Hello,

We run guides and greeters in museums, clinics and office lobbies. We need the wheeled base of a small indoor service robot, with a red shell, to carry and turn the upper bodies that we build ourselves. We expect to take 200 a year.

An upper body weighs 9 kg, with its centre of mass 750 mm above the floor. Its round foot is 140 mm across, with six M5 screws on a 120 mm circle, a 40 H7 bore in the middle, a 6 mm pin straight ahead and a 10-pin GX20 plug. The base must turn it 90 degrees each way at 60 degrees a second, with 3 N m. People push our robots, so the mounting face must stand a 150 N shove without damage.

The base may be 440 mm long and wide and 550 mm high, and must turn on the spot inside a 500 mm circle. Two people carry it into a van: 20 kg at most, without the upper body.

It drives at 1.2 m/s on level floors, speeds up at 0.5 m/s² on 5 degree ramps, and crosses square door sills 13 mm high. It finds its own way. At full speed it must stop before a stair edge, and before anything 30 mm high in its path. If power fails or someone presses the emergency stop (IEC 60947-5-5), it must halt within 0.5 m on the level and stay put on a ramp.

It works 9 hours on a charge at an average of 50 W, then backs onto our dock. The dock has two sprung pins 50 mm apart, 72 mm above the floor, giving 29.4 V at 5 A. It guides the robot to within 7 mm.

Visitors should see a soft, closed body with no screws in front, and should know at a glance which way it faces. Our staff must be able to change the battery and lift off the cover with hand tools.

Regards

## Design

**What the base has to carry**

The heavy facts are 9 kg centred 750 mm up, on a footprint that has to turn inside 500 mm. I start with an allowance of 16 kg for the base. Adding up the pieces later gives about 18 kg, so I size everything for 27 kg, or 267 N. With the base's own centre of mass at about 170 mm, the whole stands at (18.2 × 170 + 9 × 750) / 27.2 = 362 mm.

On the ramp, thrust is 27.2 × (0.5 + 0.86 + 0.2) = 42 N, with 2% rolling resistance. On two 150 mm wheels that is 1.6 N m each.

**Wheels that stay on the floor**

Two driven wheels on the centre line let the base turn on the spot. Geared motors would lie inboard. A planetary unit of useful torque is about 110 mm long with its encoder, so two of them take 220 of the 258 mm between the tyres, where the battery must lie. I choose bought hub motors: 24 V, 2 N m rated, 5 N m peak, each with a spring-applied brake.

Four more wheels support the corners. Swivel castors need room for their trail. Double omni wheels on fixed axles don't, so they can be 80 mm across and stand 216 mm apart and 250 mm fore and aft.

Six wheels on a rigid frame fail at the sill: with the front pair up 13 mm, the middle rises 6.5 mm and the driven tyres hang in the air. So each hub motor slides on a miniature profile rail, 16 mm up and 10 mm down, which is 14.5 and 9 mm vertically. The spring gives 30 N; with the unsprung weight, each tyre carries 57 N.

I lean the rail back 25 degrees. Thrust then adds tan 25 = 0.47 of itself to the tyre's load, and braking takes as much off and leaves it on the omni wheels. Two omni wheels climbing 13 mm need 1.1 times their 76 N, or 84 N. At a friction of 0.6 the tyres give 0.6 × 114 / (1 − 0.28) = 95 N. Upright rails would give only 68 N.

The rail sits in a groove of a milled post, doweled to the chassis plate. The wheel carrier is milled and counterbored from both faces, so one part serves both sides. A fixed spacer sets the spring's length, so nothing needs adjusting.

**Frame inside, cover outside**

The shell could carry the upper body, but it needs viewing slots round both front corners, which leave a bridge of only about 100 mm between them. I let a frame take the load and make the shell a cover that lifts off.

The frame is a 5 mm aluminium chassis plate, two 3 mm decks and a 5 mm neck deck, stacked on hexagon pillars 14 mm across flats. The 150 N shove puts 37.5 N on each pillar. Over half of the longest, 65 mm, that is 2.4 N m, or 9 MPa at the tapped end, where 6061-T6 yields at about 240. At 200 a year the plates are laser-cut, then tapped and reamed in jigs. Brackets, battery tray and strap are bent sheet; blocks, seats and wedges are sawn bar.

The shell swells to 384 mm at the hip and narrows both ways. Thermoforming would need two halves and a visible seam, and an injection mould would need a collapsing core. Rotational moulding in HDPE gives one closed body with a 3.5 mm wall, from a mould that opens front and rear. The openings are milled afterwards, measured from the moulded underside on which the shell stands. A raised ring and disc mark the front. The collar also has a 6 mm slit at the back.

**Seeing out of a closed body**

One lidar in the middle would be blind straight ahead, behind the bridge. Two small ones, one behind each slot, see forward and sideways. Whether the robot finds its own way with them isn't shown until its navigation software has been tried. Their beams and the middle of the 10 mm slots both lie 323 mm above the floor.

Lidars at that height miss stairs and low things. So a line scanner behind each slot dips 18 degrees and meets the floor 323 / tan 18 = 994 mm beyond the wall, 945 mm ahead of the hip. Stopping from 1.2 m/s at 1.4 m/s² takes 514 mm, plus 120 mm in 0.1 s of delay: 634 mm. Nearer in, a 60 GHz radar looks through the plastic disc, which needs no hole. Eight cliff sensors beside the omni wheels guard starts, turns, bends and reversing, which are held to 0.2 m/s; that stop takes 34 mm of the 40 that they warn ahead at the worst slant.

**Turning the upper body**

A bolted crossed roller bearing, 55 × 120 × 15, takes weight and tilt in one row under the neck deck. The 36 mm gear motor hangs beside it: 60 + 18 = 78 mm, so the centre distance is 80, with 32 and 128 teeth of module 1. The motor's 1.5 N m becomes 6 N m before losses, at 165 degrees a second. Two pins and a screw head stop the neck about 3 degrees past its range.

The pinion is brass, the gear hard-anodised aluminium. The flange lies 30 mm under the rim; the 140 mm foot enters through a 154 mm throat.

**Power, stop and cables**

The dock's 29.4 V suits seven lithium-ion cells in series: a 25.2 V, 24 Ah pack of 3 Ah cells, 2.7 kg, low between the wheels. The stop button opens two separate loops. Either one cuts the motor supply and drops the brakes, while the logic stays on.

Each motor lead is tied to its wheel carrier and arches to a clip on the battery strap, with 155 mm free for the travel. The upper body's cable runs up the hollow neck; 200 mm of free length takes the twist.

**Putting it together and opening it again**

Omni wheels, sensors, spring seats and drives go on the chassis plate first, then the strap, the decks with their boards, and the neck as one finished unit. The shell comes down over all of it and takes four screws from below. The rear panel, with stop button and main switch, closes a hatch to its plug and the main fuse. The battery goes in last from below, on a tray with four screws; its lead is long enough to unplug it under the skirt.

**Check against the brief**

- Size: met. 384 wide and about 394 long over the front disc and the charging contacts, of 440, and 492 high, of 550.
- Turning circle: met, 2 × 1.18 × 192 = 453 mm of 500.
- Mass: open. It is 18.2 kg as drawn. There are no handles, and fingers can be trapped under the skirt, so a carrying bar comes in the box: an 800 mm aluminium tube, 30 × 3 mm, on two 40 mm spacers that lift it over the rim, with two M5 × 80 screws into opposite nuts of the neck flange. Carrying with it is to be tried. It weighs 0.6 kg, so the wider shell and stance and the contact strip must share the 20 − 18.8 = 1.2 kg that is left; to be added up again and weighed.
- Shove of 150 N: the pillars bear it, but the target is missed if the push is held. The loaded robot resists 267 N × 0.108 m = 29 N m at most, so about 60 N held sideways at the flange tips it over. The shell's corners allow no wider stance. A fall can hurt someone, so shell and omni wheels must spread to the full 440 mm and 500 mm circle. Even a 440 mm stance bears only 267 N × 0.22 m / 0.462 m = 127 N, so a held 150 N needs a wider base than the brief allows, which must be settled with the buyer before release.
- Speed and ramp: met. At 60 W and 2 N m the wheels turn at 30 rad/s, or 2.25 m/s, and the ramp uses 1.6 of the 2 N m. The ramp needs a friction of 42 / (114 + 20) = 0.31. Speeding up uphill asks 13 N m of an estimated 17 at which the front omni wheels lift. Across the ramp it is 8.4 of an estimated 16.
- Sill: to be tested forward, missed in reverse. The 18 mm under the shell's brackets clears it; grip is the doubt, for the omni wheels below a friction of 0.6. The driven tyres meet the edge at acos(62 / 75) = 34.2 degrees, and from rest need tan 34.2 = 0.68, so below that a run-up at 0.3 m/s has to carry them over. In reverse the raked rails take load off the tyres, which then give only 0.6 × 114 / (1 + 0.28) = 53 N of the 84 N. So the sills are marked on its map, and the controller turns it round to cross each one forwards, also on its way to the dock.
- Stairs and 30 mm objects: distance met by geometry, width not shown. The scanners look at 945 mm ahead of the hip and about 845 mm ahead of the front disc, against 634. At that height the two 15 degree fans reach 68 + 973 × tan 7.5 = 196 mm either side of the centre, against a half width of 192. A quarter of a degree of aim uses up those 4 mm, so the edges of the path need the wider fans in any case. This holds only when driving straight, and the controller holds bends to 0.2 m/s too. The wider shell will need wider fans. To be tested on dark floors, and on slippery ones, since this stop needs a friction of 0.4. There is no bumper; a knock shows only in the gyroscope unit and motor currents. It can strike someone, so a stop at a touch is missed. That takes a contact strip round the hip which opens both stop loops; its travel, its switching and its gap at the charging contacts have to be worked out, and it counts within the 440 mm and the 500 mm circle. The brakes still need 0.37 m after the touch, so the force on a leg is to be measured, and the speed near people lowered to suit.
- Halt without power: not shown yet. It takes a friction of 0.6, where 53 N of braking on 27 kg stops it in 0.37 m. Each 0.1 s before the brakes bite adds 0.12 m, so that delay must stay under 0.1 s and is to be tested. The raked rails leave only 114 − 25 = 89 N on the braking tyres, so slippery floors are to be tested. At a friction of 0.4 they hold 0.4 × 114 / (1 + 0.19) = 38 N, and 0.51 m is a miss even without delay: stiffer springs must load the tyres more, and tipping be worked out again. The brakes hold on 11 degrees. On slopes I limit speed to 0.6 m/s.
- Running time: met at 50 W, with 605 Wh / 50 W = 12 h from a new pack. Cells of 2.5 Ah would give 504 Wh, and fall short of 9 h once the pack had lost more than a tenth of its capacity; with 3 Ah cells it lasts 9 h until a quarter is lost. An upper body that draws 24 W on top cuts it to 605 / 74 = 8.2 h, so the 50 W has to cover the upper body too, which the buyer has yet to confirm.
- Neck: met for range, speed and torque. How the pinion's single set screw stands the reversals is to be tested.
- Upper body and dock: upper body met, with six M5 nuts on the 120 mm circle, a 39.97 mm spigot for its bore, a 6 mm hole ahead and the GX20 socket; dock to be tried. The pins land on flat faces 18 mm across, which allow 9 mm against the dock's 7, but the contact strip will stand out beyond these, so its gap must let the dock in, or every docking opens the stop loops.
- Emergency stop: met. A bought 22 mm button to the standard, its head 2 mm inside the line of the hip. It sits low at the back, 238 mm above the floor, so the upper body needs a button of its own at hand height; the neck socket carries both loops for it, and the buyer, who builds that body, is still to be asked.
- Look and service: look met, service open. No screws in front, and hand tools only. But the battery's and the cover's screws are underneath, so the robot must be raised on a stand or laid over for either job, and the upper body comes off before the cover. That stand has still to be designed.

The model that follows doesn't have the carrying bar, the wider shell and stance, the wider fans, the contact strip, the stiffer springs or the stand yet. They all hold up its release.

design.py (build123d, millimetres) builds the pieces and their assembly, and ends with product, the parts list, where each made piece names the folder of its shop programs. Its other words: bodies: what moves as one, the first standing still; joins: how the copies of a body hold; joints: a tree, each at 0 in the pose drawn; stops: copies that meet at the end of a range; couples: gears, screws, belts and cables; rolls: how it runs on the floor; springs: their two ends; cables: drawn only; order: each copy with the way it comes from, and how far; show: about six seconds of the product at work; along: threaded on before the wire is fixed; carries: the load of its use; yearly: how many are made in a year; spec: the ratings, loads, sizes and flows of such a product; drives: what moves each axis; tools: tool points with their payload. Part 1 of 3:

FILE: design.py
import functools
import math

from build123d import *


UP = (Align.CENTER, Align.CENTER, Align.MIN)
DOWN = (Align.CENTER, Align.CENTER, Align.MAX)


def four(x, y):
    return [(i * x, j * y) for i in (-1, 1) for j in (-1, 1)]


# ---------------------------------------------------------------- shell; the robot drives toward -y
SKIRT_Z = 22  # the lower edge clears a 13 mm door threshold
SHELL_H = 470
RIM_Z = SKIRT_Z + SHELL_H
WALL = 3.5
NECK_D = 222
THROAT_D = 154
RIM_R = 3  # a roto mould wants a round edge
SIDE_LINE = [(178, 0), (187, 11), (191, 27), (192, 50), (189, 108), (181, 170), (169, 232), (150, 304), (132, 366), (118, 420), (112, 454), (NECK_D / 2, SHELL_H + 2)]  # half width, height over the lower edge
CORNER_FULLNESS = 0.18  # the corners stand this much further out than the sides at the hips, and fade into the round collar
HIP, HIP_Z, COLLAR_Z = max(SIDE_LINE)[0], SKIRT_Z + max(SIDE_LINE)[1], RIM_Z - 12
SLOT_Z, SLOT_H = SKIRT_Z + 301, 10
SLOT_LINE, SLOT_CUTTER_D = [(80, -163), (133, -133), (167, -64)], 63  # each slot runs from the bridge round its corner and tapers out
BOSS_Z, BOSS_Y, BOSS_LEAN = SKIRT_Z + 147, -184, 7
RING_D, RING_H, RING_BLEND = 128, 7, 20
DISC_D, DISC_H = 84, 11
SLIT_W, SLIT_DEEP = 6, 24  # relief slit at the back of the collar
CONSOLE_W, CONSOLE_H, CONSOLE_Z, CONSOLE_Y, CONSOLE_R = 156, 104, 228, 148, 6  # land for the rear panel, sunk so that the stop button stays behind the hip
HATCH_W, HATCH_H, HATCH_R = 104, 72, 8  # behind the panel a hand reaches its plug and the main fuse
OPENING_W, OPENING_R = 348, 92  # the chassis passes through the bottom with all its wheels
WHEEL_GAP_W, WHEEL_GAP_L = 347, 158
FOOT_AT, LAND_X, LAND_Y = (157, 98), 148, 112  # four lands of the bottom lip stand on the brackets
FOOT_SCREWS = four(*FOOT_AT)
RIVET_NUT_HOLE = 7  # M5 blind rivet nuts
PANEL_SCREWS = (62, 30)
CONTACT_X, CONTACT_HOLE = 25, 5.2  # charging contacts on the rear hip
REAR_HOLES = [(x, CONSOLE_Y, CONSOLE_Z + z, RIVET_NUT_HOLE) for x, z in four(*PANEL_SCREWS)]
REAR_HOLES += [(x, HIP, HIP_Z, CONTACT_HOLE) for x in (-CONTACT_X, CONTACT_X)]


def fullness(z):
    return 1 + CORNER_FULLNESS * max(0, 1 - (max(z - HIP_Z, 0) / (COLLAR_Z - HIP_Z)) ** 2.2)


def plan_point(half, corner, angle):
    """A point of the rounded-square plan that is half from the axis at its sides and corner at its corners."""
    n = 1 / (0.5 - math.log2(corner / half))
    c, s = math.cos(math.radians(angle)), math.sin(math.radians(angle))
    r = half / (abs(c) ** n + abs(s) ** n) ** (1 / n)
    return r * c, r * s


def plan(z, half, corner, count=48):
    points = [(*plan_point(half, corner, 90 + 360 * k / count), z) for k in range(count)]
    return Wire([Edge.make_spline(points, periodic=True, parameters=list(range(count + 1)))])


@functools.cache
def pear(inset=0, count=28):
    """The body inside the skin, or inside a wall of that thickness."""
    line = Edge.make_spline([(half, 0, SKIRT_Z + z) for half, z in SIDE_LINE], tangents=[(0.8, 0, 0.6), (0, 0, 1)], scale=False)
    sections = []
    for k in range(count + 1):
        at, way = line.position_at(k / count), line.tangent_at(k / count)
        sections.append((at.Z + inset * way.X, at.X - inset * way.Z, at.X * fullness(at.Z) - inset * way.Z))
    sections[0] = (SKIRT_Z + inset, *sections[0][1:])
    return Solid.make_loft([plan(*section) for section in sections])


def boss(inset=0):
    """Ring and disc, turned about an axis square to the front face."""
    ring, disc = RING_D / 2, DISC_D / 2
    crest = (ring + disc + 2) / 2
    with BuildPart() as part:
        with BuildSketch(Plane.XZ) as profile:
            with BuildLine():
                FilletPolyline((0, DISC_H), (disc - 6, DISC_H), (disc + 1, -0.5), (crest - 3, RING_H), (crest + 3, RING_H), (ring - 1, 3), (ring + 21, -11), radius=4)
                Polyline((ring + 21, -11), (ring + 21, -24), (0, -24), (0, DISC_H))
            make_face()
            mirror(about=Plane.YZ)
            if inset:
                offset(amount=-inset)
            split(bisect_by=Plane.YZ)
        revolve(axis=Axis.Z)
    return Location((0, BOSS_Y, BOSS_Z), (90 - BOSS_LEAN, 0, 0)) * part.part


def crown(inset=0):
    """All that lies over the rim."""
    top, neck = RIM_Z - inset, NECK_D / 2 - inset
    with BuildPart() as part:
        with BuildSketch(Plane.XZ) as profile:
            with BuildLine():
                Polyline((0, top), (neck - 1, top), (neck + 5, top - 14), (neck + 20, top - 14), (neck + 20, top + 20), (0, top + 20), close=True)
            make_face()
            if not inset:
                fillet(profile.vertices().group_by(Axis.Y)[1].sort_by(Axis.X)[-1], RIM_R)
        revolve(axis=Axis.Z)
    return Rot(0, 0, 90) * part.part


def console(grow=0):
    with BuildPart() as part:
        with BuildSketch(Plane.XZ.offset(grow - CONSOLE_Y)):
            with Locations((0, CONSOLE_Z)):
                RectangleRounded(CONSOLE_W + 2 * grow, CONSOLE_H + 2 * grow, 16 + grow)
        extrude(amount=-40, taper=-10)
        fillet(part.edges().group_by(Axis.Y)[0], 4 + grow)
    return part.part


def console_rim(part):
    """The edges where the console sinks into the back."""
    flank = part.faces().sort_by(SortBy.AREA)[-1]
    return [e for e in flank.edges() if e.center().Y > 0 and CONSOLE_Z - CONSOLE_H < e.bounding_box().min.Z and e.bounding_box().max.Z < CONSOLE_Z + CONSOLE_H]


def boss_rim(part):
    """The edge where the ring rises out of the front."""
    flank = part.faces().sort_by(SortBy.AREA)[-1]
    return [e for e in flank.edges() if e.bounding_box().max.Y < 0]


@functools.cache
def skin():
    """The closed body as it leaves the mould."""
    with BuildPart() as part:
        add(pear())
        add(boss())
        fillet(boss_rim(part), RING_BLEND)
        add([crown(), console()], mode=Mode.SUBTRACT)
        fillet(console_rim(part), CONSOLE_R)
    return part.part


@functools.cache
def hollow():
    with BuildPart() as part:
        add(pear(WALL))
        add(boss(WALL))
        fillet(boss_rim(part), RING_BLEND + WALL)
        add([crown(WALL), console(WALL)], mode=Mode.SUBTRACT)
        fillet(console_rim(part), CONSOLE_R - WALL)
    return part.part


def floor_opening():
    with BuildSketch() as opening:
        RectangleRounded(OPENING_W, OPENING_W, OPENING_R)
        with Locations((-LAND_X - 20, 0), (LAND_X + 20, 0)):
            Rectangle(40, 2 * LAND_Y, mode=Mode.SUBTRACT)
        Rectangle(WHEEL_GAP_W, WHEEL_GAP_L)
        fillet([v for v in opening.vertices() if abs(v.Y) < LAND_Y + 1], 6)
    return opening.sketch


def slot_line(side):
    """The centre of the slotting disc, as it runs round a front corner."""
    return ThreePointArc(*[(side * x, y) for x, y in SLOT_LINE], mode=Mode.PRIVATE)


def make_shell():
    slots = [SlotArc(slot_line(side), SLOT_CUTTER_D) for side in (-1, 1)]
    opening = floor_opening()
    body, room = skin(), hollow()
    with BuildPart() as shell:
        add(body)
        add(room, mode=Mode.SUBTRACT)
        with BuildPart(mode=Mode.SUBTRACT):
            extrude(opening, amount=SKIRT_Z + WALL + 1)
            with BuildSketch(Plane.XY.offset(RIM_Z + 1)):
                Circle(THROAT_D / 2)
            extrude(amount=-WALL - 3)
            with Locations((0, NECK_D / 2, RIM_Z)):
                Box(SLIT_W, NECK_D - THROAT_D + 20, 2 * SLIT_DEEP)
            with BuildSketch(Plane.XY.offset(SLOT_Z)):
                add(slots)
            extrude(amount=SLOT_H / 2, both=True)
            with Locations([(x, y, SKIRT_Z) for x, y in FOOT_SCREWS]):
                Cylinder(RIVET_NUT_HOLE / 2, 4 * WALL)
            with BuildSketch(Plane.XZ.offset(-CONSOLE_Y)):
                with Locations((0, CONSOLE_Z)):
                    RectangleRounded(HATCH_W, HATCH_H, HATCH_R)
            extrude(amount=2 * WALL, both=True)
            for x, y, z, d in REAR_HOLES:
                with Locations(Location((x, y, z), (90, 0, 0))):
                    Cylinder(d / 2, 4 * WALL)
    return shell.part


# ================================================================ units as sold

# Double omni wheel 80 x 30, on two 608 bearings with a clamping sleeve for M8; +z is outboard
OMNI_D, OMNI_W, OMNI_ROW = 80, 30, 7.5  # each row of rollers lies this far from the middle
ROLLERS, ROLLER_D, ROLLER_L, ROLLER_PIN = 8, 13, 17, 3  # in each row
SLEEVE_D, SLEEVE_BORE, SLEEVE_COLLAR, SLEEVE_IN, SLEEVE_OUT = 12, 8.02, 18, -17, 11
ROLLER_PLACES = [Rot(0, 0, 360 * (k + row / 2) / ROLLERS) * Location(((OMNI_D - ROLLER_D) / 2, 0, z), (90, 0, 0)) for row, z in enumerate((OMNI_ROW, -OMNI_ROW)) for k in range(ROLLERS)]


def omni_races(play=0):
    """The inner rings, their spacer and the two rows of balls."""
    with BuildPart() as races:
        with Locations((0, 0, SLEEVE_IN)):
            Cylinder(SLEEVE_D / 2 + play, SLEEVE_OUT - SLEEVE_IN, align=UP)
        with Locations((0, 0, -OMNI_ROW), (0, 0, OMNI_ROW)):
            Torus(SLEEVE_D / 2 + 1.5, 2 + play)
    return races.part


def make_omni_sleeve():
    races = omni_races()
    with BuildPart() as sleeve:
        add(races)
        with Locations((0, 0, SLEEVE_IN)):
            Cylinder(SLEEVE_COLLAR / 2, 4, align=UP)
        Hole(SLEEVE_BORE / 2)
    return sleeve.part


def make_omni_hub():
    races = omni_races(0.1)
    with BuildPart() as hub:
        Cylinder(OMNI_D / 5, OMNI_W)
        with Locations((0, 0, -OMNI_ROW), (0, 0, OMNI_ROW)):
            Cylinder(OMNI_D / 2 - 2, 7)
        with Locations(ROLLER_PLACES):
            Box(ROLLER_D + 1.5, ROLLER_D, ROLLER_L + 0.4, mode=Mode.SUBTRACT)
            Cylinder(ROLLER_PIN / 2, ROLLER_L + 2)
        add(races, mode=Mode.SUBTRACT)
        with Locations((0, 0, -OMNI_W / 2), (0, 0, OMNI_W / 2)):
            Cylinder(SLEEVE_COLLAR / 2 + 2, OMNI_W - 2 * SLEEVE_OUT + 1, mode=Mode.SUBTRACT)
    return hub.part


def make_omni_rollers():
    """Each turns on its pin, so that the wheel also rolls sideways."""
    r, half = ROLLER_D / 2, ROLLER_L / 2
    end = r - OMNI_D / 2 + math.sqrt((OMNI_D / 2) ** 2 - half ** 2)
    with BuildPart() as roller:
        with BuildSketch(Plane.XZ):
            with BuildLine():
                ThreePointArc((end, -half), (r, 0), (end, half))
                Polyline((end, half), (ROLLER_PIN / 2, half), (ROLLER_PIN / 2, -half), (end, -half))
            make_face()
        revolve(axis=Axis.Z)
    with BuildPart() as rollers:
        with Locations(ROLLER_PLACES):
            add(roller.part)
    return rollers.part


# Bolted crossed roller bearing 55 x 120 x 15
BEARING_D = 55  # bore
BEARING_OD = 120  # outer diameter
BEARING_B = 15  # width
BEARING_PITCH = 85  # rollers' circle
BEARING_ROLLER = 6.0  # roller diameter, about
BEARING_N = 8  # holes in each ring
BEARING_PCI = 65  # inner ring's holes' circle
BEARING_TH = 5  # inner ring's thread, right through
BEARING_PCO = 105  # outer ring's holes' circle
BEARING_HOLE = 5.5  # outer ring's screw hole
BEARING_HEAD = 9.5  # counterbore diameter
BEARING_SINK = 5.4  # counterbore depth


def make_bearing_outer_ring():
    p, h, c = BEARING_PITCH / 2, BEARING_ROLLER * 0.707, BEARING_B / 2
    with BuildPart() as ring:
        with BuildSketch(Plane.XZ):
            with BuildLine():  # the V is the rollers' track
                Polyline((p + 0.25, 0), (BEARING_OD / 2, 0), (BEARING_OD / 2, BEARING_B), (p + 0.25, BEARING_B), (p + 0.25, c + h), (p + 0.25 + h, c), (p + 0.25, c - h), close=True)
            make_face()
        revolve(axis=Axis.Z)
        chamfer(ring.edges().filter_by(GeomType.CIRCLE).group_by(SortBy.RADIUS)[-1], BEARING_B * 0.05)
        with Locations((0, 0, BEARING_B)):
            with PolarLocations(BEARING_PCO / 2, BEARING_N):
                CounterBoreHole(BEARING_HOLE / 2, BEARING_HEAD / 2, BEARING_SINK)
    return ring.part


def make_bearing_inner_ring():
    p, h, c = BEARING_PITCH / 2, BEARING_ROLLER * 0.707, BEARING_B / 2
    with BuildPart() as ring:
        with BuildSketch(Plane.XZ):
            with BuildLine():
                Polyline((BEARING_D / 2, 0), (p - 0.25, 0), (p - 0.25, c - h), (p, c - h), (p + h, c), (p, c + h), (p - 0.25, c + h), (p - 0.25, BEARING_B), (BEARING_D / 2, BEARING_B), close=True)
            make_face()
        revolve(axis=Axis.Z)
        chamfer(ring.edges().filter_by(GeomType.CIRCLE).group_by(SortBy.RADIUS)[0], BEARING_B * 0.05)
        with PolarLocations(BEARING_PCI / 2, BEARING_N):
            Cylinder(BEARING_TH / 2, 2 * BEARING_B, mode=Mode.SUBTRACT)  # tapped through
    return ring.part


# Planetary gear motor 36 mm, 24 V, 51:1, with encoder
MOTOR_D = 36  # gearbox diameter
MOTOR_MOTOR = 35.8  # motor diameter
MOTOR_GEAR = 39.5  # gearbox length, longer with each stage
MOTOR_CAN = 57  # motor length behind it
MOTOR_ENC = 14  # encoder's length behind the motor, without its plug; 0 without one
MOTOR_SHAFT = 8  # shaft diameter
MOTOR_FLAT = 7  # shaft thickness at the flat
MOTOR_CUT = 15  # length of the flat
MOTOR_E = 20  # shaft length from the front face
MOTOR_BOSS = 22  # centring boss diameter
MOTOR_BH = 2.5  # centring boss height
MOTOR_PCD = 28  # bolt circle
MOTOR_N = 4  # tapped holes
MOTOR_MS = 3  # thread of the holes
MOTOR_DEEP = 7  # depth of the holes


def make_motor_gearbox():
    with BuildPart() as box:
        with Locations((0, 0, -MOTOR_GEAR / 2)):
            Cylinder(MOTOR_D / 2, MOTOR_GEAR)
        chamfer(box.edges(), 0.4)
        with BuildSketch(Plane.XY.offset(-MOTOR_DEEP - 1), Plane.XY.offset(2 - MOTOR_GEAR)):
            Circle(MOTOR_D / 2)
            Circle(MOTOR_D / 2 - 0.4, mode=Mode.SUBTRACT)
        extrude(amount=0.5, mode=Mode.SUBTRACT)  # joints of front cover, ring gear and motor flange
        with Locations((0, 0, MOTOR_BH / 2)):
            Cylinder(MOTOR_BOSS / 2, MOTOR_BH)
        with PolarLocations(MOTOR_PCD / 2, MOTOR_N, 45):
            Cylinder(MOTOR_MS / 2, 2 * MOTOR_DEEP, mode=Mode.SUBTRACT)
        Cylinder(MOTOR_SHAFT / 2 + 0.1, 2 * MOTOR_DEEP, mode=Mode.SUBTRACT)
    return box.part


def make_motor_can():
    end = -MOTOR_GEAR - MOTOR_CAN
    with BuildPart() as motor:
        with Locations((0, 0, end + MOTOR_CAN / 2)):
            Cylinder(MOTOR_MOTOR / 2, MOTOR_CAN)
        fillet(motor.edges().group_by(Axis.Z)[0], MOTOR_MOTOR * 0.03)
        with Locations((0, 0, end + MOTOR_CAN * 0.45)):
            Cylinder(MOTOR_MOTOR / 2 + 0.08, MOTOR_CAN * 0.6)  # flux ring rolled round the can
        with Locations((0, 0, end - MOTOR_ENC / 2)):
            Cylinder(MOTOR_MOTOR * 0.45, MOTOR_ENC)  # encoder under its cap
        with Locations((0, -MOTOR_MOTOR * 0.2, end - MOTOR_ENC - 2)):
            Box(15, 5, 5)  # six-way plug
        with Locations((0, -MOTOR_MOTOR * 0.2, end - MOTOR_ENC - 3)):
            Box(13, 3.6, 4, mode=Mode.SUBTRACT)
    return motor.part


def make_motor_shaft():
    with BuildPart() as shaft:
        with Locations((0, 0, (MOTOR_E - MOTOR_DEEP) / 2)):
            Cylinder(MOTOR_SHAFT / 2, MOTOR_E + MOTOR_DEEP)
        chamfer(shaft.edges().group_by(Axis.Z)[-1], 0.4)
        with Locations((MOTOR_FLAT, 0, MOTOR_E - MOTOR_CUT / 2)):
            Box(MOTOR_SHAFT, MOTOR_SHAFT, MOTOR_CUT, mode=Mode.SUBTRACT)  # the flat
    return shaft.part


# Emergency stop, IEC 60947-5-5, for a 22.3 hole
STOP_D = 22  # threaded body in the hole
STOP_COLLAR = 29.5  # collar diameter
STOP_COLLAR_H = 11  # collar height
STOP_HEAD = 40  # mushroom head diameter
STOP_HEAD_H = 19  # head height
STOP_RISE = 39  # head's top above the panel, without a key
STOP_TRAVEL = 5  # travel to the latch
STOP_PANEL = 2  # panel thickness that it is drawn for
STOP_MAX_PANEL = 5  # thickest panel
STOP_NUT = 29  # fixing ring diameter
STOP_NUT_H = 6  # fixing ring height
STOP_DEEP = 47  # depth behind the panel's front, without solder tabs
STOP_BLOCK_W = 10  # width of one contact block
STOP_BLOCK_L = 38  # length of the contact blocks
STOP_BLOCKS = 2  # contact blocks side by side
STOP_SCREW = 5.5  # head of a terminal screw, turned from behind


def make_stop_body():
    with BuildPart() as body:
        Cylinder(STOP_COLLAR / 2, STOP_COLLAR_H, align=UP)
        fillet(body.edges().group_by(Axis.Z)[-1], 1.2)
        Cylinder(STOP_D / 2, STOP_MAX_PANEL + STOP_NUT_H + 2, rotation=(180, 0, 0), align=UP)
        with Locations((0, 0, STOP_COLLAR_H)):
            Cylinder(0.41 * STOP_D + 0.15, 2 * STOP_TRAVEL + 2, mode=Mode.SUBTRACT)  # the head's stem slides here
    return body.part


def make_stop_head():
    with BuildPart() as head:
        with Locations((0, 0, STOP_RISE - STOP_HEAD_H / 2)):
            Cylinder(STOP_HEAD / 2, STOP_HEAD_H)
        fillet(head.edges().group_by(Axis.Z)[-1], 0.5 * STOP_HEAD_H)
        fillet(head.edges().group_by(Axis.Z)[0], 1.5)
        with Locations((0, 0, STOP_COLLAR_H - 0.8)):
            Cylinder(0.41 * STOP_D, STOP_RISE - STOP_COLLAR_H - 2, align=UP)
    return head.part


def make_stop_nut():
    with BuildPart() as nut:
        with Locations((0, 0, -STOP_PANEL - STOP_NUT_H / 2)):
            Cylinder(STOP_NUT / 2, STOP_NUT_H)
            with PolarLocations(STOP_NUT / 2, 12):
                Cylinder(0.05 * STOP_NUT, STOP_NUT_H, mode=Mode.SUBTRACT)
            Cylinder(STOP_D / 2, STOP_NUT_H, mode=Mode.SUBTRACT)
    return nut.part


def make_stop_contacts():
    top = -STOP_MAX_PANEL - STOP_NUT_H - 2
    with BuildPart() as contacts:
        with Locations((0, 0, top - 3)):
            Box(STOP_COLLAR, STOP_COLLAR, 6)  # coupling on the body's end
        fillet(contacts.edges().filter_by(Axis.Z), 2)
        with Locations((0, 0, (top - 6 - STOP_DEEP) / 2)):
            with GridLocations(STOP_BLOCK_W, 0, STOP_BLOCKS, 1):
                Box(STOP_BLOCK_W - 0.3, STOP_BLOCK_L, STOP_DEEP + top - 6)
        with GridLocations(STOP_BLOCK_W, STOP_BLOCK_L, STOP_BLOCKS, 2):
            with Locations((0, 0, 8 - STOP_DEEP)):
                Box(4.5, 12, 4.5, mode=Mode.SUBTRACT)  # the wire goes in at the block's end
        with GridLocations(STOP_BLOCK_W, STOP_BLOCK_L - 10, STOP_BLOCKS, 2):
            with Locations((0, 0, -STOP_DEEP)):
                Cylinder(STOP_SCREW / 2 + 0.5, 6, mode=Mode.SUBTRACT)
            with Locations((0, 0, 2.2 - STOP_DEEP)):
                Cylinder(STOP_SCREW / 2, 2.4)  # terminal screw, sunk
            with Locations((0, 0, 1 - STOP_DEEP)):
                Box(STOP_SCREW, 1, 1.6, mode=Mode.SUBTRACT)
    return contacts.part


# Round rocker switch, 16 A
SWITCH_HOLE = 23  # hole in the panel
SWITCH_BEZEL = 26  # bezel's diameter
SWITCH_LIP = 2.2  # bezel's height above the panel
SWITCH_PANEL_MIN = 0.8  # thinnest panel
SWITCH_PANEL_MAX = 2.5  # thickest panel
SWITCH_DEPTH = 17  # body behind the panel's front, without terminals
SWITCH_BALL = 19.2  # rocker's diameter
SWITCH_TIP = 10  # rocker's tilt to either side
SWITCH_TABS = [(0, -3.5), (0, 3.5)]  # terminals' places
SWITCH_TAB = 6.3  # terminals' width
SWITCH_TAB_T = 0.8  # terminals' thickness
SWITCH_TAB_L = 8  # terminals' length


def make_switch_body():
    r = SWITCH_HOLE / 2 - 0.15
    with BuildPart() as body:
        Cylinder(SWITCH_BEZEL / 2, SWITCH_LIP, align=UP)
        fillet(body.edges().group_by(Axis.Z)[-1], SWITCH_LIP / 2)
        Cylinder(r, SWITCH_DEPTH, align=DOWN)
        with BuildSketch(Plane.XZ):
            for s in (-1, 1):
                with BuildLine():
                    Polyline((s * (r - 1), -SWITCH_PANEL_MIN), (s * (r + 0.15), -SWITCH_PANEL_MIN), (s * (r + 0.9), -SWITCH_PANEL_MAX - 0.4), (s * (r - 0.2), -SWITCH_DEPTH + 1), (s * (r - 1), -SWITCH_DEPTH + 1), close=True)
                make_face()
        extrude(amount=2.5, both=True)  # sprung wings: their slope grips the hole's back edge at any panel thickness
        Sphere(SWITCH_BALL / 2 + 0.2, mode=Mode.SUBTRACT)  # the seat that the rocker tips in
        with Locations(*[(x, y, 0.5 - SWITCH_DEPTH) for x, y in SWITCH_TABS]):
            Box(SWITCH_TAB, SWITCH_TAB_T, SWITCH_TAB_L + 0.5, align=DOWN)
        with Locations(*[Location((x, y, 3 - SWITCH_DEPTH - SWITCH_TAB_L), (90, 0, 0)) for x, y in SWITCH_TABS]):
            Cylinder(SWITCH_TAB / 6, 2, mode=Mode.SUBTRACT)
    return body.part


def make_switch_rocker():
    r, up = SWITCH_BALL / 2, SWITCH_LIP - 0.2
    with BuildPart() as rocker:
        with Locations(Location((0, 0, 0), (SWITCH_TIP, 0, 0))):
            Sphere(r)  # a ball cut to a rocker, so that it tips in its seat without a gap
            with Locations((0, 0, -r / 2)):
                Box(2 * r, 2 * r, r, align=DOWN, mode=Mode.SUBTRACT)
            for side, align in ((1, Align.MIN), (-1, Align.MAX)):
                with Locations(Location((0, 0, up), (side * SWITCH_TIP, 0, 0))):
                    Box(3 * r, 3 * r, 2 * r, align=(Align.CENTER, align, Align.MIN), mode=Mode.SUBTRACT)
    return rocker.part


# GX20 panel socket, 10 pins
SOCKET_RING = 9  # pins on the circle
SOCKET_MID = 1  # pins in the middle, 0 or 1
SOCKET_PC = 12  # pins' circle
SOCKET_PIND = 1.5  # pin diameter
SOCKET_THREAD = 20  # thread, pitch 1 mm
SOCKET_FRONT = 13  # from the panel's back to the front end
SOCKET_FLANGE = 24  # flange diameter
SOCKET_FT = 2.5  # flange thickness
SOCKET_REAR = 20  # diameter behind the flange
SOCKET_BACK = 8.5  # from the panel's back to the insert's end
SOCKET_CUP = 5  # length of the solder cups
SOCKET_L = 26.5  # length overall
SOCKET_INSIDE = 17  # bore for the plug
SOCKET_KEY = (2.2, 1.2)  # width and depth
SOCKET_NUT = 23  # nut across flats
SOCKET_NUTT = 2  # nut thickness


def make_socket_shell():
    with BuildPart() as shell:
        with BuildSketch(Plane.XY.offset(-SOCKET_BACK)):
            Circle(SOCKET_REAR / 2)
        extrude(amount=SOCKET_BACK)
        with BuildSketch(Plane.XY.offset(-SOCKET_FT)):
            Circle(SOCKET_FLANGE / 2)
        extrude(amount=SOCKET_FT)
        with BuildSketch():
            Circle(SOCKET_THREAD / 2)
        extrude(amount=SOCKET_FRONT)
        chamfer(shell.faces().sort_by(Axis.Z)[-1].edges(), 0.4)
        Cylinder(SOCKET_INSIDE / 2, 3 * SOCKET_L, mode=Mode.SUBTRACT)
        with Locations((0, SOCKET_INSIDE / 2, -SOCKET_BACK)):  # the slot for the keys of plug and insert
            Box(*SOCKET_KEY, SOCKET_L, align=UP, mode=Mode.SUBTRACT)
    return shell.part


def make_socket_insert():
    with BuildPart() as insert:
        with Locations((0, 0, -SOCKET_BACK)):
            Cylinder(SOCKET_INSIDE / 2, SOCKET_BACK + 1, align=UP)
            with Locations((0, SOCKET_INSIDE / 2)):
                Box(*SOCKET_KEY, SOCKET_BACK + 1, align=UP)
        with PolarLocations(SOCKET_PC / 2, SOCKET_RING, start_angle=90 + 180 / SOCKET_RING):
            Cylinder(SOCKET_PIND / 2 + 0.03, 3 * SOCKET_L, mode=Mode.SUBTRACT)
        if SOCKET_MID:
            Cylinder(SOCKET_PIND / 2 + 0.03, 3 * SOCKET_L, mode=Mode.SUBTRACT)
    return insert.part


def make_socket_pins():
    with BuildPart() as pins:
        with BuildSketch(Plane.XY.offset(-SOCKET_BACK - SOCKET_CUP)) as ends:
            with PolarLocations(SOCKET_PC / 2, SOCKET_RING, start_angle=90 + 180 / SOCKET_RING):
                Circle(SOCKET_PIND / 2)
            if SOCKET_MID:
                Circle(SOCKET_PIND / 2)
        extrude(amount=SOCKET_L - 2)
        chamfer(pins.faces().group_by(Axis.Z)[-1].edges(), 0.2 * SOCKET_PIND)
        with BuildSketch(Plane.XY.offset(-SOCKET_BACK - SOCKET_CUP)):  # hollow ends for the solder
            with PolarLocations(SOCKET_PC / 2, SOCKET_RING, start_angle=90 + 180 / SOCKET_RING):
                Circle(0.32 * SOCKET_PIND)
            if SOCKET_MID:
                Circle(0.32 * SOCKET_PIND)
        extrude(amount=SOCKET_CUP - 0.5, mode=Mode.SUBTRACT)
    return pins.part


def make_socket_nut():
    with BuildPart() as nut:
        with BuildSketch(Plane.XY.offset(2)):
            RegularPolygon(SOCKET_NUT / 2, 6, major_radius=False)
            Circle(SOCKET_THREAD / 2 + 0.04, mode=Mode.SUBTRACT)
        extrude(amount=SOCKET_NUTT)
    return nut.part


def make_bridging_cap():
    """It closes both stop loops while no upper body is plugged in."""
    r, mouth, floor = SOCKET_THREAD / 2, WEB_T + SOCKET_NUTT, SOCKET_FRONT + 1
    with BuildPart() as cap:
        add(turned([(r, mouth), (r + 1.5, mouth), (r + 1.5, floor + 1.5), (r + 1, floor + 2), (0, floor + 2), (0, floor), (r, floor)]))
        with PolarLocations(r + 1.7, 18):
            Cylinder(0.6, 3 * SOCKET_FRONT, mode=Mode.SUBTRACT)
    return cap.part


# Miniature profile rail 15, tapped M4 from behind, with a long carriage; it runs along y
RAIL_L, RAIL_W, RAIL_H, RAIL_WAIST = 92, 15, 10, 12.6
RAIL_HOLES = [(0, -40), (0, 0), (0, 40)]
CARRIAGE_W, CARRIAGE_L, CARRIAGE_BLOCK = 32, 58.8, 43.4  # width, length over the end caps, and of the steel block
CARRIAGE_H, CARRIAGE_GAP = 16, 4  # its top and its underside, over the rail's seat
CARRIAGE_HOLES, CARRIAGE_TAP = four(12.5, 12.5), 4  # M3


def rail_section(play=0):
    w, n, h = RAIL_W / 2 + play, RAIL_WAIST / 2 + play, RAIL_H
    with BuildSketch(Plane.XZ) as section:
        Polygon((0, 0), (w, 0), (w, 0.45 * h), (n, 0.58 * h), (n, 0.68 * h), (w, 0.8 * h), (w, h + play), (0, h + play), align=None)
        mirror(about=Plane.YZ)
    return section.sketch


def make_slide_rail():
    section = rail_section()
    with BuildPart() as rail:
        extrude(section, amount=RAIL_L / 2, both=True)
        with Locations(RAIL_HOLES):
            Cylinder(4 / 2, RAIL_H, align=UP, mode=Mode.SUBTRACT)
    return rail.part


def make_slide_carriage():
    section, high = rail_section(0.15), CARRIAGE_H - CARRIAGE_GAP
    with BuildPart() as carriage:
        with Locations((0, 0, CARRIAGE_GAP)):
            Box(CARRIAGE_W, CARRIAGE_BLOCK, high, align=UP)
            Box(CARRIAGE_W - 1, CARRIAGE_L, high - 0.6, align=UP)  # end caps and wipers
        extrude(section, amount=CARRIAGE_L, both=True, mode=Mode.SUBTRACT)
        with Locations([(x, y, CARRIAGE_H) for x, y in CARRIAGE_HOLES]):
            Cylinder(3 / 2, CARRIAGE_TAP, align=DOWN, mode=Mode.SUBTRACT)
    return carriage.part


# Blind rivet nut M5, for sheet of 3 to 5.5
RIVET_NUT_D = 5  # thread
RIVET_NUT_BODY = 6.9  # body diameter
RIVET_NUT_HEAD = 10  # head diameter
RIVET_NUT_HT = 1  # head thickness
RIVET_NUT_L = 15.5  # whole length before setting
RIVET_NUT_TL = 5.5  # threaded length, at the far end
RIVET_NUT_NECK = 5.6  # bore of the thin-walled neck


def make_rivet_nut():
    with BuildPart() as nut:
        Cylinder(RIVET_NUT_HEAD / 2, RIVET_NUT_HT, align=UP)
        Cylinder(RIVET_NUT_BODY / 2, RIVET_NUT_L - RIVET_NUT_HT, align=DOWN)
        chamfer(nut.faces().sort_by(Axis.Z)[0].edges(), 0.4)
        with Locations((0, 0, (RIVET_NUT_HT - RIVET_NUT_L) / 2 - 0.3)):
            with PolarLocations(RIVET_NUT_BODY / 2, 24):  # straight knurl
                Box(0.3, 0.06 * RIVET_NUT_BODY, RIVET_NUT_L - RIVET_NUT_HT - 0.6, mode=Mode.SUBTRACT)
        Cylinder(RIVET_NUT_D / 2, 3 * RIVET_NUT_L, mode=Mode.SUBTRACT)
        with Locations((0, 0, RIVET_NUT_HT - RIVET_NUT_L + RIVET_NUT_TL)):  # the neck that folds
            Cylinder(RIVET_NUT_NECK / 2, RIVET_NUT_L, align=UP, mode=Mode.SUBTRACT)
    return nut.part


# Nylon snap bushing for a 25 hole
GROMMET_HOLE = 25  # hole in the panel
GROMMET_BORE = 22  # bore; the largest plug that passes is 20 over its corners
GROMMET_OD, GROMMET_F = 28, 1.5  # flange
GROMMET_NOSE, GROMMET_BARB = 4, 0.5


def make_grommet(panel):
    r, bore, grip, length = GROMMET_HOLE / 2, GROMMET_BORE / 2, panel + 0.2, panel + GROMMET_NOSE
    with BuildPart() as grommet:
        with BuildSketch(Plane.XZ) as profile:
            Polygon((bore, GROMMET_F), (bore, -length), (r - 0.6, -length), (r + GROMMET_BARB, -grip), (r - 0.1, -grip), (r - 0.1, 0), (GROMMET_OD / 2, 0), (GROMMET_OD / 2, GROMMET_F), align=None)
            fillet(profile.vertices().group_by(Axis.Y)[-1], 1)
        revolve(axis=Axis.Z)
        with PolarLocations(r, 6):  # slits between the sprung legs
            Box(5, 3, length, align=DOWN, mode=Mode.SUBTRACT)
    return grommet.part


# Nylon P-clip, 6 mm
CLIP_D = 6  # diameter of the cable or bundle that it holds
CLIP_W = 10  # width of the band
CLIP_T = 1.2  # thickness of the band
CLIP_BEND = 1  # inner radius of the upper leg's bend
CLIP_HOLE = 4.4  # screw hole
CLIP_HX = 11.0  # from the cable's axis to the screw
CLIP_END = 16.0  # from the cable's axis to the legs' end


def make_cable_clip():
    r, b = CLIP_D / 2 + CLIP_T / 2, CLIP_BEND + CLIP_T / 2  # to the middle of the band: the loop, the upper leg's bend
    zl, zu = r + CLIP_T / 2, 1.5 * CLIP_T + 0.2
    fall = math.asin((zl - zu - b) / (r + b))
    xb = (r + b) * math.cos(fall)
    deg = math.degrees(fall)
    with BuildPart() as band:
        with BuildLine(Plane.XZ) as path:
            Line((CLIP_END, CLIP_T / 2), (0, CLIP_T / 2))
            CenterArc((0, zl), r, -90, -270 - deg)
            CenterArc((xb, zu + b), b, 180 - deg, 90 + deg)
            Line((xb, zu), (CLIP_END, zu))
        with BuildSketch(Plane(origin=(CLIP_END, 0, CLIP_T / 2), x_dir=(0, 1, 0), z_dir=(-1, 0, 0))):
            Rectangle(CLIP_W, CLIP_T)
        sweep(path=path.line)
        with Locations((CLIP_HX, 0)):
            Cylinder(CLIP_HOLE / 2, 10, mode=Mode.SUBTRACT)
        fillet(band.edges().filter_by(Axis.Z).group_by(Axis.X)[-1], 0.4 * CLIP_W)  # the legs' rounded ends
    return band.part


# Crimp ring terminal M5
LUG_HOLE = 5.3  # hole in the ring
LUG_B = 9.5  # ring's outer diameter
LUG_T = 0.8  # ring thickness
LUG_F = 7.3  # from the stud's axis to the sleeve
LUG_H = 10.5  # sleeve length
LUG_BARREL = 4.0  # barrel's outer diameter; its bore is BARREL - 2 T
LUG_BARRELL = 4.8  # barrel length
LUG_SLEEVE = 4.9  # sleeve diameter before crimping


def make_lug_terminal():
    with BuildPart() as terminal:
        with BuildSketch():
            Circle(LUG_B / 2)
            with Locations((LUG_F / 2 - 0.1, 0)):
                Rectangle(LUG_F - 0.2, 0.85 * LUG_BARREL)  # the neck, which runs into the barrel
            Circle(LUG_HOLE / 2, mode=Mode.SUBTRACT)
        extrude(amount=LUG_T)
        with BuildSketch(Plane.YZ.offset(LUG_F - 0.8)):
            with Locations((0, LUG_BARREL / 2)):
                Circle(LUG_BARREL / 2)
                Circle(LUG_BARREL / 2 - LUG_T, mode=Mode.SUBTRACT)
        extrude(amount=LUG_BARRELL)
    return terminal.part


def make_lug_sleeve():
    with BuildPart() as sleeve:
        with BuildSketch(Plane.YZ.offset(LUG_F)):
            with Locations((0, LUG_BARREL / 2)):
                Circle(LUG_SLEEVE / 2)
                Circle(LUG_BARREL / 2 + 0.03, mode=Mode.SUBTRACT)
        extrude(amount=LUG_H)
        fillet(sleeve.edges().filter_by(GeomType.CIRCLE).group_by(Axis.X)[-1].sort_by(SortBy.RADIUS)[-1], 0.2)
    return sleeve.part


# Hub motor with a spring-applied brake, 24 V, 150 x 42, on a 15 axle with a flat; +z is outboard
WHEEL_D, WHEEL_W, DRUM_D = 150, 42, 126
AXLE_D, AXLE_FLAT = 14.96, 6.5  # 15 h9; the flat lies this far from the axis
AXLE_COLLAR, AXLE_END, AXLE_LEAD = -31, -49, -26.5
HUB_LEAD_D = 6
HUB_BEARING = (15, 32, 9)  # 6002-2RS
HUB_BEARING_Z = (-20, 9)
STATOR_D, STATOR_W, STATOR_TEETH, MAGNETS = 106, 18, 27, 30
BRAKE_D = 73


def turned(outline):
    with BuildPart() as part:
        with BuildSketch(Plane.XZ):
            with BuildLine():
                Polyline(*outline, close=True)
            make_face()
        revolve(axis=Axis.Z)
    return part.part


def tube(outer, inner, z0, z1):
    return turned([(inner / 2, z0), (outer / 2, z0), (outer / 2, z1), (inner / 2, z1)])


def make_hub_axle():
    r, seat = AXLE_D / 2, HUB_BEARING[0] / 2
    with BuildPart() as axle:
        add(turned([(0, AXLE_END), (r - 0.6, AXLE_END), (r, AXLE_END + 0.6), (r, AXLE_COLLAR), (11, AXLE_COLLAR), (11, -22), (seat, -22), (seat, -11), (10, -11), (10, 9), (seat, 9), (seat, 18), (0, 18)]))
        with Locations((AXLE_FLAT + 5, 0, AXLE_END)):
            Box(10, 2 * AXLE_D, AXLE_COLLAR - AXLE_END, align=UP, mode=Mode.SUBTRACT)
        with Locations((0, 0, AXLE_LEAD)):  # the lead comes out of the hollow axle through its collar
            Cylinder(3.5, -AXLE_LEAD, align=UP, mode=Mode.SUBTRACT)
            Cylinder(3.2, 12, rotation=(0, -90, 0), align=UP, mode=Mode.SUBTRACT)
    return axle.part


def make_hub_stator():
    with BuildPart() as stator:
        with BuildSketch():
            Circle(STATOR_D / 2)
            with PolarLocations(STATOR_D / 2 - 5, STATOR_TEETH):
                Rectangle(15, 2.5, mode=Mode.SUBTRACT)
            Circle(BRAKE_D / 2 + 0.5, mode=Mode.SUBTRACT)
        extrude(amount=STATOR_W / 2, both=True)
        add(tube(BRAKE_D + 2, 20, -STATOR_W / 2, -5))
    return stator.part


def make_hub_windings():
    with BuildPart() as windings:
        with BuildSketch(Plane.XY.offset(STATOR_W / 2), Plane.XY.offset(-STATOR_W / 2 - 4)):
            with PolarLocations(STATOR_D / 2 - 7, STATOR_TEETH, 180 / STATOR_TEETH):
                Rectangle(11, 8)
        extrude(amount=4)
    return windings.part


def make_hub_encoder():
    return tube(64, 46, -STATOR_W / 2 - 4, -STATOR_W / 2)


def make_hub_brake_magnet():
    """Coil, springs and armature, on the stator's web."""
    return tube(BRAKE_D, 20, -5, 5.8)


def make_hub_brake_disc():
    return tube(BRAKE_D - 3, HUB_BEARING[1] + 2, 6, HUB_BEARING_Z[1])


def make_hub_magnets():
    with BuildPart() as magnets:
        add(tube(DRUM_D - 8, STATOR_D + 1.2, -STATOR_W / 2, STATOR_W / 2))
        with PolarLocations(STATOR_D / 2, MAGNETS):
            Box(7, 1, STATOR_W, mode=Mode.SUBTRACT)
    return magnets.part


def make_hub_drum():
    r, seat, w = DRUM_D / 2, HUB_BEARING[1] / 2, WHEEL_W / 2
    return turned([(0, w), (20, w), (24, w - 2), (r - 6, w - 2), (r - 4, w), (r, w), (r, 4 - w), (r - 4, 4 - w), (r - 4, w - 5), (21, w - 5), (20, 9), (seat, 9), (seat, 18), (13, 18), (13, 19), (0, 19)])


def make_hub_cover():
    r, seat, w = DRUM_D / 2, HUB_BEARING[1] / 2, WHEEL_W / 2
    with BuildPart() as cover:
        add(turned([(13, -w), (20, -w), (24, 2 - w), (r - 6, 2 - w), (r - 4, -w), (r, -w), (r, 4 - w), (r - 4, 4 - w), (r - 4, 5 - w), (21, 5 - w), (20, -11), (seat, -11), (seat, -20), (13, -20)]))
        with Locations((0, 0, 2 - w)):
            with PolarLocations(r - 11, 6):
                Cylinder(3, 1.8, align=DOWN)  # heads of the cover screws
    return cover.part


def make_hub_tyre():
    with BuildPart() as tyre:
        add(tube(WHEEL_D, DRUM_D, -WHEEL_W / 2, WHEEL_W / 2))
        fillet(tyre.edges().filter_by(GeomType.CIRCLE).group_by(SortBy.RADIUS)[-1], 8)
    return tyre.part


def make_hub_inner_race():
    bore, outside, width = HUB_BEARING
    with BuildPart() as race:
        add(tube(bore + 5, bore, 0, width))
        with Locations((0, 0, width / 2)):
            Torus((bore + outside) / 4, 2.6)  # the row of balls
    return race.part


def make_hub_outer_race():
    bore, outside, width = HUB_BEARING
    with BuildPart() as race:
        add(tube(outside, bore + 5.2, 0, width))
        with Locations((0, 0, width / 2)):
            Torus((bore + outside) / 4, 2.7, mode=Mode.SUBTRACT)
    return race.part


# Time-of-flight lidar, 5 V; four M2.5 from below
LIDAR_W, LIDAR_BASE_H, LIDAR_H, LIDAR_HEAD_D, LIDAR_BEAM, LIDAR_HOLES = 55.6, 23, 41, 48, 30, 43


def make_lidar_base():
    with BuildPart() as base:
        with BuildSketch():
            RectangleRounded(LIDAR_W, LIDAR_W, 8)
        extrude(amount=LIDAR_BASE_H)
        chamfer(base.edges().group_by(Axis.Z)[-1], 1.5)
        with GridLocations(LIDAR_HOLES, LIDAR_HOLES, 2, 2):
            Cylinder(1.25, 6, align=UP, mode=Mode.SUBTRACT)
        with Locations((0, 0, LIDAR_BASE_H)):
            Cylinder(10.05, 10, align=DOWN, mode=Mode.SUBTRACT)
        with Locations((0, LIDAR_W / 2, 8)):
            Box(14, 6, 5, mode=Mode.SUBTRACT)  # five-way socket
    return base.part


def make_lidar_head():
    with BuildPart() as head:
        with Locations((0, 0, LIDAR_BASE_H + 0.5)):
            Cylinder(LIDAR_HEAD_D / 2, LIDAR_H - LIDAR_BASE_H - 0.5, align=UP)
            fillet(head.edges().sort_by(Axis.Z)[-1], 3)
            Cylinder(10, 10.4, align=DOWN)
        with Locations([Location((x, -LIDAR_HEAD_D / 2, LIDAR_BEAM), (90, 0, 0)) for x in (-6, 6)]):
            Cylinder(4, 8, mode=Mode.SUBTRACT)  # laser and receiver
    return head.part


# Lithium-ion pack, 7S8P of 3 Ah 18650 cells, with its protection board, fuse and thermistor
BATTERY = (140, 126, 100)
BATTERY_LEAD = (50, 40)


def make_battery():
    with BuildPart() as pack:
        Box(*BATTERY, align=UP)
        fillet(pack.edges(), 4)
        with Locations((*BATTERY_LEAD, BATTERY[2])):
            Box(16, 8, 5, align=UP)  # XT60 socket
    return pack.part


# Two-channel servo driver for hub motors
DRIVER = (97, 150, 31)
DRIVER_HOLES = (40, 69)
DRIVER_PORTS = {"left": (18, -45), "right": (18, 45), "supply": (-20, -45), "bus": (-20, -10)}
PORT_H = 6


def make_wheel_driver():
    w, l, h = DRIVER
    with BuildPart() as driver:
        with BuildSketch():
            RectangleRounded(w, l, 3)
            with Locations(four(*DRIVER_HOLES)):
                Circle(2.25, mode=Mode.SUBTRACT)
        extrude(amount=2)
        Box(w, l - 24, h, align=UP)
        with Locations((-22, 34, h)):
            with GridLocations(7, 0, 6, 1):
                Box(3, 50, 8, mode=Mode.SUBTRACT)  # cooling ribs
        with Locations([(x, y, h) for x, y in DRIVER_PORTS.values()]):
            Box(14, 26, PORT_H, align=UP)  # plug-in terminals
    return driver.part


# Single-board computer with its heat sink and audio amplifier
COMPUTER = (100, 80, 1.6)
COMPUTER_HOLES = (45, 35)
COMPUTER_PORTS = {"left": (42, -10), "right": (-42, -10), "supply": (42, 15), "sound": (-10, -32), "left scanner": (28, -32), "right scanner": (-28, -32), "radar": (10, -32)}


def make_computer():
    with BuildPart() as computer:
        with BuildSketch():
            RectangleRounded(*COMPUTER[:2], 3)
            with Locations(four(*COMPUTER_HOLES)):
                Circle(1.6, mode=Mode.SUBTRACT)
        extrude(amount=COMPUTER[2])
        with Locations([(x, y, COMPUTER[2]) for x, y in COMPUTER_PORTS.values()]):
            Box(10, 12, PORT_H, align=UP)
    return computer.part


def make_computer_sink():
    with BuildPart() as sink:
        Box(58, 46, 20, align=UP)
        with Locations((0, 0, 4)):
            with GridLocations(6, 0, 9, 1):
                Box(4, 46, 16, align=UP, mode=Mode.SUBTRACT)
    return sink.part


# Small units in a case with two ears for M3: width, length, height, screws apart
CLIFF, HOME, GYRO = (13, 14, 10, 21), (12, 9, 5, 16), (18, 18, 8, 25)
RADAR, DOCK_SENSOR, SPEAKER, PANEL_SOCKET = (22, 30, 10, 38), (20, 44, 12, 52), (42, 58, 24, 66), (14, 30, 18, 38)
EAR_T = 2


def make_sensor(size, lens=0):
    w, l, h, pitch = size
    with BuildPart() as sensor:
        with BuildSketch():
            RectangleRounded(w - 2, pitch + 7, 3)
            with GridLocations(0, pitch, 1, 2):
                Circle(1.7, mode=Mode.SUBTRACT)
        extrude(amount=EAR_T)
        with BuildSketch():
            RectangleRounded(w, l, 1.5)
        extrude(amount=h)
        if lens:
            with Locations((0, -l / 4, h), (0, l / 4, h)):
                Cylinder(lens / 2, 3, mode=Mode.SUBTRACT)
    return sensor.part


# Line scanner in a flat case, tapped M3 through from side to side; it looks along +z from its origin
SCANNER, SCANNER_LENS, SCANNER_TAPS = (16, 7, 20), 3, (4.5, 13.5)


def make_cliff_scanner():
    with BuildPart() as scanner:
        Box(*SCANNER, align=DOWN)
        chamfer(scanner.edges().filter_by(Axis.X), 0.5)
        with GridLocations(SCANNER[0] / 2, 0, 2, 1):
            Hole(SCANNER_LENS / 2, 0.5)
        with Locations([Location((0, 0, -back), (0, 90, 0)) for back in SCANNER_TAPS]):
            Hole(3 / 2)
    return scanner.part


def make_loudspeaker():
    """A 36 mm driver in a sealed box."""
    with BuildPart() as speaker:
        add(make_sensor(SPEAKER))
        with Locations((0, 0, SPEAKER[2])):
            Cone(7, 18, 5, align=DOWN, mode=Mode.SUBTRACT)
            Torus(17, 1.2)  # the cone's roll
    return speaker.part


def make_panel_socket():
    w, l, h, _ = PANEL_SOCKET
    with BuildPart() as socket:
        add(make_sensor(PANEL_SOCKET))
        with Locations((0, 0, h)):
            Box(w - 3, l - 3, h / 2, align=DOWN, mode=Mode.SUBTRACT)
            with Locations((w / 2, 0, 0)):
                Box(4, 4, h / 3, align=DOWN, mode=Mode.SUBTRACT)  # keyway
    return socket.part


# Keyed two-pole socket with ears for M3
DOCK = (22, 16, 10, 25)


def make_dock_socket():
    with BuildPart() as socket:
        add(make_sensor(DOCK))
        with Locations((DOCK[0] / 2, 0, 6)):
            Box(14, 10.4, 5.4, mode=Mode.SUBTRACT)  # mouth
    return socket.part


def make_board_socket(w, l, h, ways):
    """A keyed, shrouded socket."""
    with BuildPart() as socket:
        Box(w, l, h, align=UP)
        with Locations((0, 0, h)):
            Box(w - 1.6, l - 1.6, h / 2, align=DOWN, mode=Mode.SUBTRACT)
            with Locations((0, l / 2, 0)):
                Box(w / 4, 2, h / 3, align=DOWN, mode=Mode.SUBTRACT)  # keyway
            with GridLocations((w - 2) / ways, 0, ways, 1):
                Cylinder(l / 8, h / 2, align=DOWN)
    return socket.part


# ================================================================ standard fasteners
def make_screw(m, length, head="cap"):
    """ISO 4762 cap screw, ISO 7380 button head, ISO 10642 countersunk screw, or ISO 4026 set screw."""
    across, key = {2.5: (4.5, 2), 3: (5.5, 2.5), 4: (7, 3), 5: (8.5, 4), 6: (10, 5), 8: (13, 6)}[m]
    shank = [(0, -length), (0.38 * m, -length), (m / 2, 0.12 * m - length), (m / 2, 0)]
    if head == "cap":
        top, outline = m, [(across / 2, 0), (across / 2, 0.9 * m), (0.45 * across, m)]
    elif head == "button":
        rim, key = {5: (4.75, 3), 8: (7, 5)}[m]
        top, outline = 0.55 * m, [(rim, 0), (rim, 0.08 * m), (0.84 * rim, 0.3 * m), (0.42 * m, 0.55 * m)]
    elif head == "sunk":
        top, key, outline, shank[-1] = 0, 0.6 * m, [(1.12 * m, 0)], (m / 2, -0.62 * m)
    else:
        top, key, outline = 0, m / 2, []
    with BuildPart() as screw:
        add(turned(shank + outline + [(0, top)]))
        with BuildSketch(Plane.XY.offset(top)):
            RegularPolygon(key / 2, 6, major_radius=False)
        extrude(amount=-0.55 * (top or m), mode=Mode.SUBTRACT)
    return screw.part


def make_nut(m, across, high, collar=0):
    with BuildPart() as nut:
        with BuildSketch():
            RegularPolygon(across / 2, 6, major_radius=False)
        extrude(amount=high)
        if collar:
            Cylinder(0.47 * across, high + collar, align=UP)
        Cylinder(m / 2, 4 * high, mode=Mode.SUBTRACT)
    return nut.part

def make_pin(d, length, edge):
    return turned([(0, 0), (d / 2 - edge, 0), (d / 2, edge), (d / 2, length - edge), (d / 2 - edge, length), (0, length)])


WASHERS = {3: (7, 3.2, 0.5), 4: (9, 4.3, 0.8), 5: (10, 5.3, 1)}  # ISO 7089: outside, bore, thickness
ROD_WASHER = (15, 5.3, 1.2)  # ISO 7093 M5
THIN_NUT_H = 2.5  # ISO 4035 M5
SINK_D = 11.4  # an M5 countersunk head lies 0.1 under the face
SUNK = 0.1
CLINCH, CLINCH_H, CLINCH_SHANK = {4: (7.9, 5.4), 5: (8.7, 6.4)}, 2, 0.9  # self-clinching nuts: body, hole
CLINCH_HOLE = CLINCH[4][1]
STANDOFF_D, STANDOFF_L = 4.2, 12  # self-clinching, M3
BUMPER_D, BUMPER_TIP, BUMPER_H = 10, 8.4, 4  # self-adhesive rubber foot
DOWEL_D, DOWEL_L, DOWEL_SEAT, DOWEL_SLIP = 6, 12, 5.97, 6.02  # ISO 2338, and its reamed holes, to press and to slip
PIN_D, PIN_L, PIN_SEAT, PIN_SLIP = 4, 24, 3.97, 4.02  # likewise
MAGNET_D, MAGNET_H = 6, 3


def make_washer(m):
    outside, bore, thickness = WASHERS[m]
    return tube(outside, bore, 0, thickness)


def make_clinch_nut(m):
    body, shank = CLINCH[m]
    return turned([(m / 2, -CLINCH_SHANK), (shank / 2, -CLINCH_SHANK), (shank / 2, 0), (body / 2, 0), (body / 2, CLINCH_H), (m / 2, CLINCH_H)])


def make_bumper():
    return turned([(0, 0), (BUMPER_D / 2, 0), (BUMPER_TIP / 2, -BUMPER_H), (0, -BUMPER_H)])


# ================================================================ chassis
PLATE_T, DECK_T, STEEL_T, TRAY_T, PANEL_T = 5, 3, 3, 2, 2
CHASSIS_W, CHASSIS_L, CHASSIS_R = 280, 316, 30
CHASSIS_Z = 70
CHASSIS_TOP = CHASSIS_Z + PLATE_T
TRACK = 300
AXLE_Z = WHEEL_D / 2
WHEEL_BAY, CARRIER_BAY = (126, 83), (97, 29)  # cut-outs: from x, and half length
# The castors are omni wheels on fixed axles: they need no room to swivel, so they are large, stand in the shell's corners, and never trail inward
OMNI_AT, OMNI_BAY_Y = (108, 125), 95
BLOCK, BLOCK_OFF, BLOCK_SCREWS, BLOCK_TAP = (16, 32, 40), -6, [(0, -15), (0, 3)], 13  # an axle's block: its middle lies toward the battery; M6
BLOCK_X, BLOCK_AXLE = OMNI_AT[0] + SLEEVE_IN - BLOCK[0] / 2, OMNI_D / 2 - CHASSIS_Z
CLEAR = {2.5: 2.9, 3: 3.4, 4: 4.5, 5: 5.5, 6: 6.6}  # ISO 273, medium
COUNTERBORE = {3: (6.5, 5.5), 4: (8, 4.5)}  # diameter, depth

# pillars and decks
PILLAR_AT, PILLAR_AF, PILLAR_L, NECK_PILLAR_L = (45, 92), 14, 106, 130
STUD_L, PILLAR_TAP = 30, 17  # steel studs join the pillars through the decks; tightened to 6 N m
DECK_Z = CHASSIS_TOP + PILLAR_L
DECK_TOP = DECK_Z + DECK_T
LIDAR_DECK_Z = DECK_TOP + PILLAR_L
LIDAR_DECK_TOP = LIDAR_DECK_Z + DECK_T
NECK_DECK_Z = LIDAR_DECK_TOP + NECK_PILLAR_L
NECK_DECK_TOP = NECK_DECK_Z + PLATE_T
DECK_W, DECK_L, DECK_R, DECK_TONGUE = 244, 224, 20, (56, 20)
DRIVER_AT, BOARD_AT, GYRO_AT, PANEL_SOCKET_AT = (-72, 0), (68, 0), (-3, 0), (0, 100)
DECK_GROMMETS = {"left": (0, -45), "right": (0, 45), "front": (0, -94), "battery": (78, 95)}
LIDAR_AT, LIDAR_DECK_NOSE, LIDAR_DECK_REAR, COMPUTER_AT = (94, -78), (66, -124), (72, 112), (0, 20)
LIDAR_GROMMETS = {"front": (0, -84), "rear": (0, 92), "side": (75, 35)}
SPEAKER_AT, SPEAKER_WAY, DOCK_AT, DOCK_WAY = (0, -136), (0, -99), (0, 134), (0, 100)  # the loudspeaker faces the floor, through the open bottom

# Two wedges at each omni wheel hold cliff sensors level with the skirt, so that their 25 degree cones pass under it.
# One sees the floor 57 beyond the wheel, the other outside the tyres' line
CLIFF_AT, CLIFF_TILT = [(73, 151, 65), (134, 128, 0)], 45  # x, y and bearing from +x
WEDGE, WEDGE_SEAT, WEDGE_TAPS, WEDGE_TAP = (16, 28, 37), 1, [(-2, -5), (-2, 5)], 7  # width, length, height in the middle; the sensor sits this far out; M3
# A cliff scanner close behind each slot, just over the lidar's beam, looks through the slot's middle at a line across the floor 945 ahead of the hip.
# Two upright slots in its bracket set its height and dip, on a gauge
SCANNER_X, SCANNER_WALL, SCANNER_BACK, SCANNER_DIP = 68, -143.5, 25, 18  # the beam crosses the wall at this y, so far from the lenses
SCANNER_W, SCANNER_FOOT, SCANNER_WEB, SCANNER_SCREWS, SCANNER_SET = 22, 47, 50, [(-16, 0), (-41, 0)], 2
# A radar looks down through the boss's disc, which needs no hole, at all that is nearer than the scanners' line
RADAR_Y, RADAR_DIP, RADAR_UP = -144, 25, 20  # its bracket's bend; the angle of its axis; its place up the bracket
RADAR_W, RADAR_FOOT, RADAR_WEB, RADAR_SCREWS, LEAD_HOLE = 48, 30, 32, [(-21, -16), (-21, 16)], 10

# the battery goes in from below, on a tray that presses it into a pad under a fixed strap
TRAY_Z, TRAY_W, TRAY_L, TRAY_ENDS = 25, 120, 128, 84
TRAY_SCREW_X, TRAY_SCREW_Y = 45, 76
STRAP_W, STRAP_SCREW_X, PAD, PAD_SQUEEZE = 72, 18, (68, 56, 10), 3.2
CLIP_X = 27  # clips for the wheels' cables, on the strap
BATTERY_Z = TRAY_Z + TRAY_T
BATTERY_TOP = BATTERY_Z + BATTERY[2]
STRAP_TOP = BATTERY_TOP + PAD[2] - PAD_SQUEEZE + TRAY_T
TRAY_DEEP, STRAP_DEEP = CHASSIS_Z - TRAY_T - TRAY_Z, STRAP_TOP - TRAY_T - CHASSIS_TOP

# shell brackets, rear panel and charging contacts
BRACKET_X, BRACKET_LEG, BRACKET_L, BRACKET_W = 125, 19.5, 41, 28
BRACKET_SCREWS, BRACKET_HOLE, FOOT_HOLE = [(8, -7), (8, 7)], 6, 7.2  # room for the scatter of the bends; the foot's hole leaves a land under its countersink
FOOT_Z = SKIRT_Z - RIVET_NUT_HT - STEEL_T  # the shell stands on its moulded underside, from which its slots are milled
BRACKET_LINE = [(0, STEEL_T / 2), (BRACKET_LEG, STEEL_T / 2), (BRACKET_LEG, FOOT_Z + STEEL_T / 2 - CHASSIS_TOP), (BRACKET_L, FOOT_Z + STEEL_T / 2 - CHASSIS_TOP)]
SHELL_SEAT = WALL + 0.1  # the wall as it is moulded
PANEL_W, PANEL_H, STOP_HOLE = 140, 88, 22.3
STOP_AT, SWITCH_AT, DOCK_SENSOR_AT = (-28, -10), (30, -12), (0, 24)  # on the panel, whose y runs downward
PANEL_Y = CONSOLE_Y + RIVET_NUT_HT + PANEL_T
CONTACT_AF, CONTACT_H, CONTACT_L, CONTACT_NECK, CONTACT_CORE = 20, 3, 16, 2, 3.9

# Suspension: each wheel slides up and back on a raked rail. A tyre's load grows by 0.47 of its thrust, for grip on a sill,
# and falls as much in braking, which leaves the weight on the front omni wheels
RAKE, RISE, DROOP = 25, 16, 10
CARRIER_T, CARRIER_W, CARRIER_H = 18, 40, 67  # the carrier's origin is the axle, its Y runs up the rail, and its wing points ahead
CARRIER_X = TRACK / 2 + AXLE_COLLAR - CARRIER_T / 2
CLAMP_L, CLAMP_T, CLAMP_SCREWS, CLAMP_GAP, CLAMP_TAP, AXLE_SEAT = 44, 8, 14, 0.5, 13, 15
CARRIER_SOLE = CLAMP_GAP - AXLE_FLAT
WING_L, WING_T, WING_SOLE = 58, 8, BUMPER_H + DROOP
CARRIAGE_UP, RAIL_UP = 48, 51  # their middles, up the rake from the axle
TIE_UP, TIE_HOLE = 53, 5  # a cable tie through the carrier holds the motor's lead against its face, clear of the turning wheel
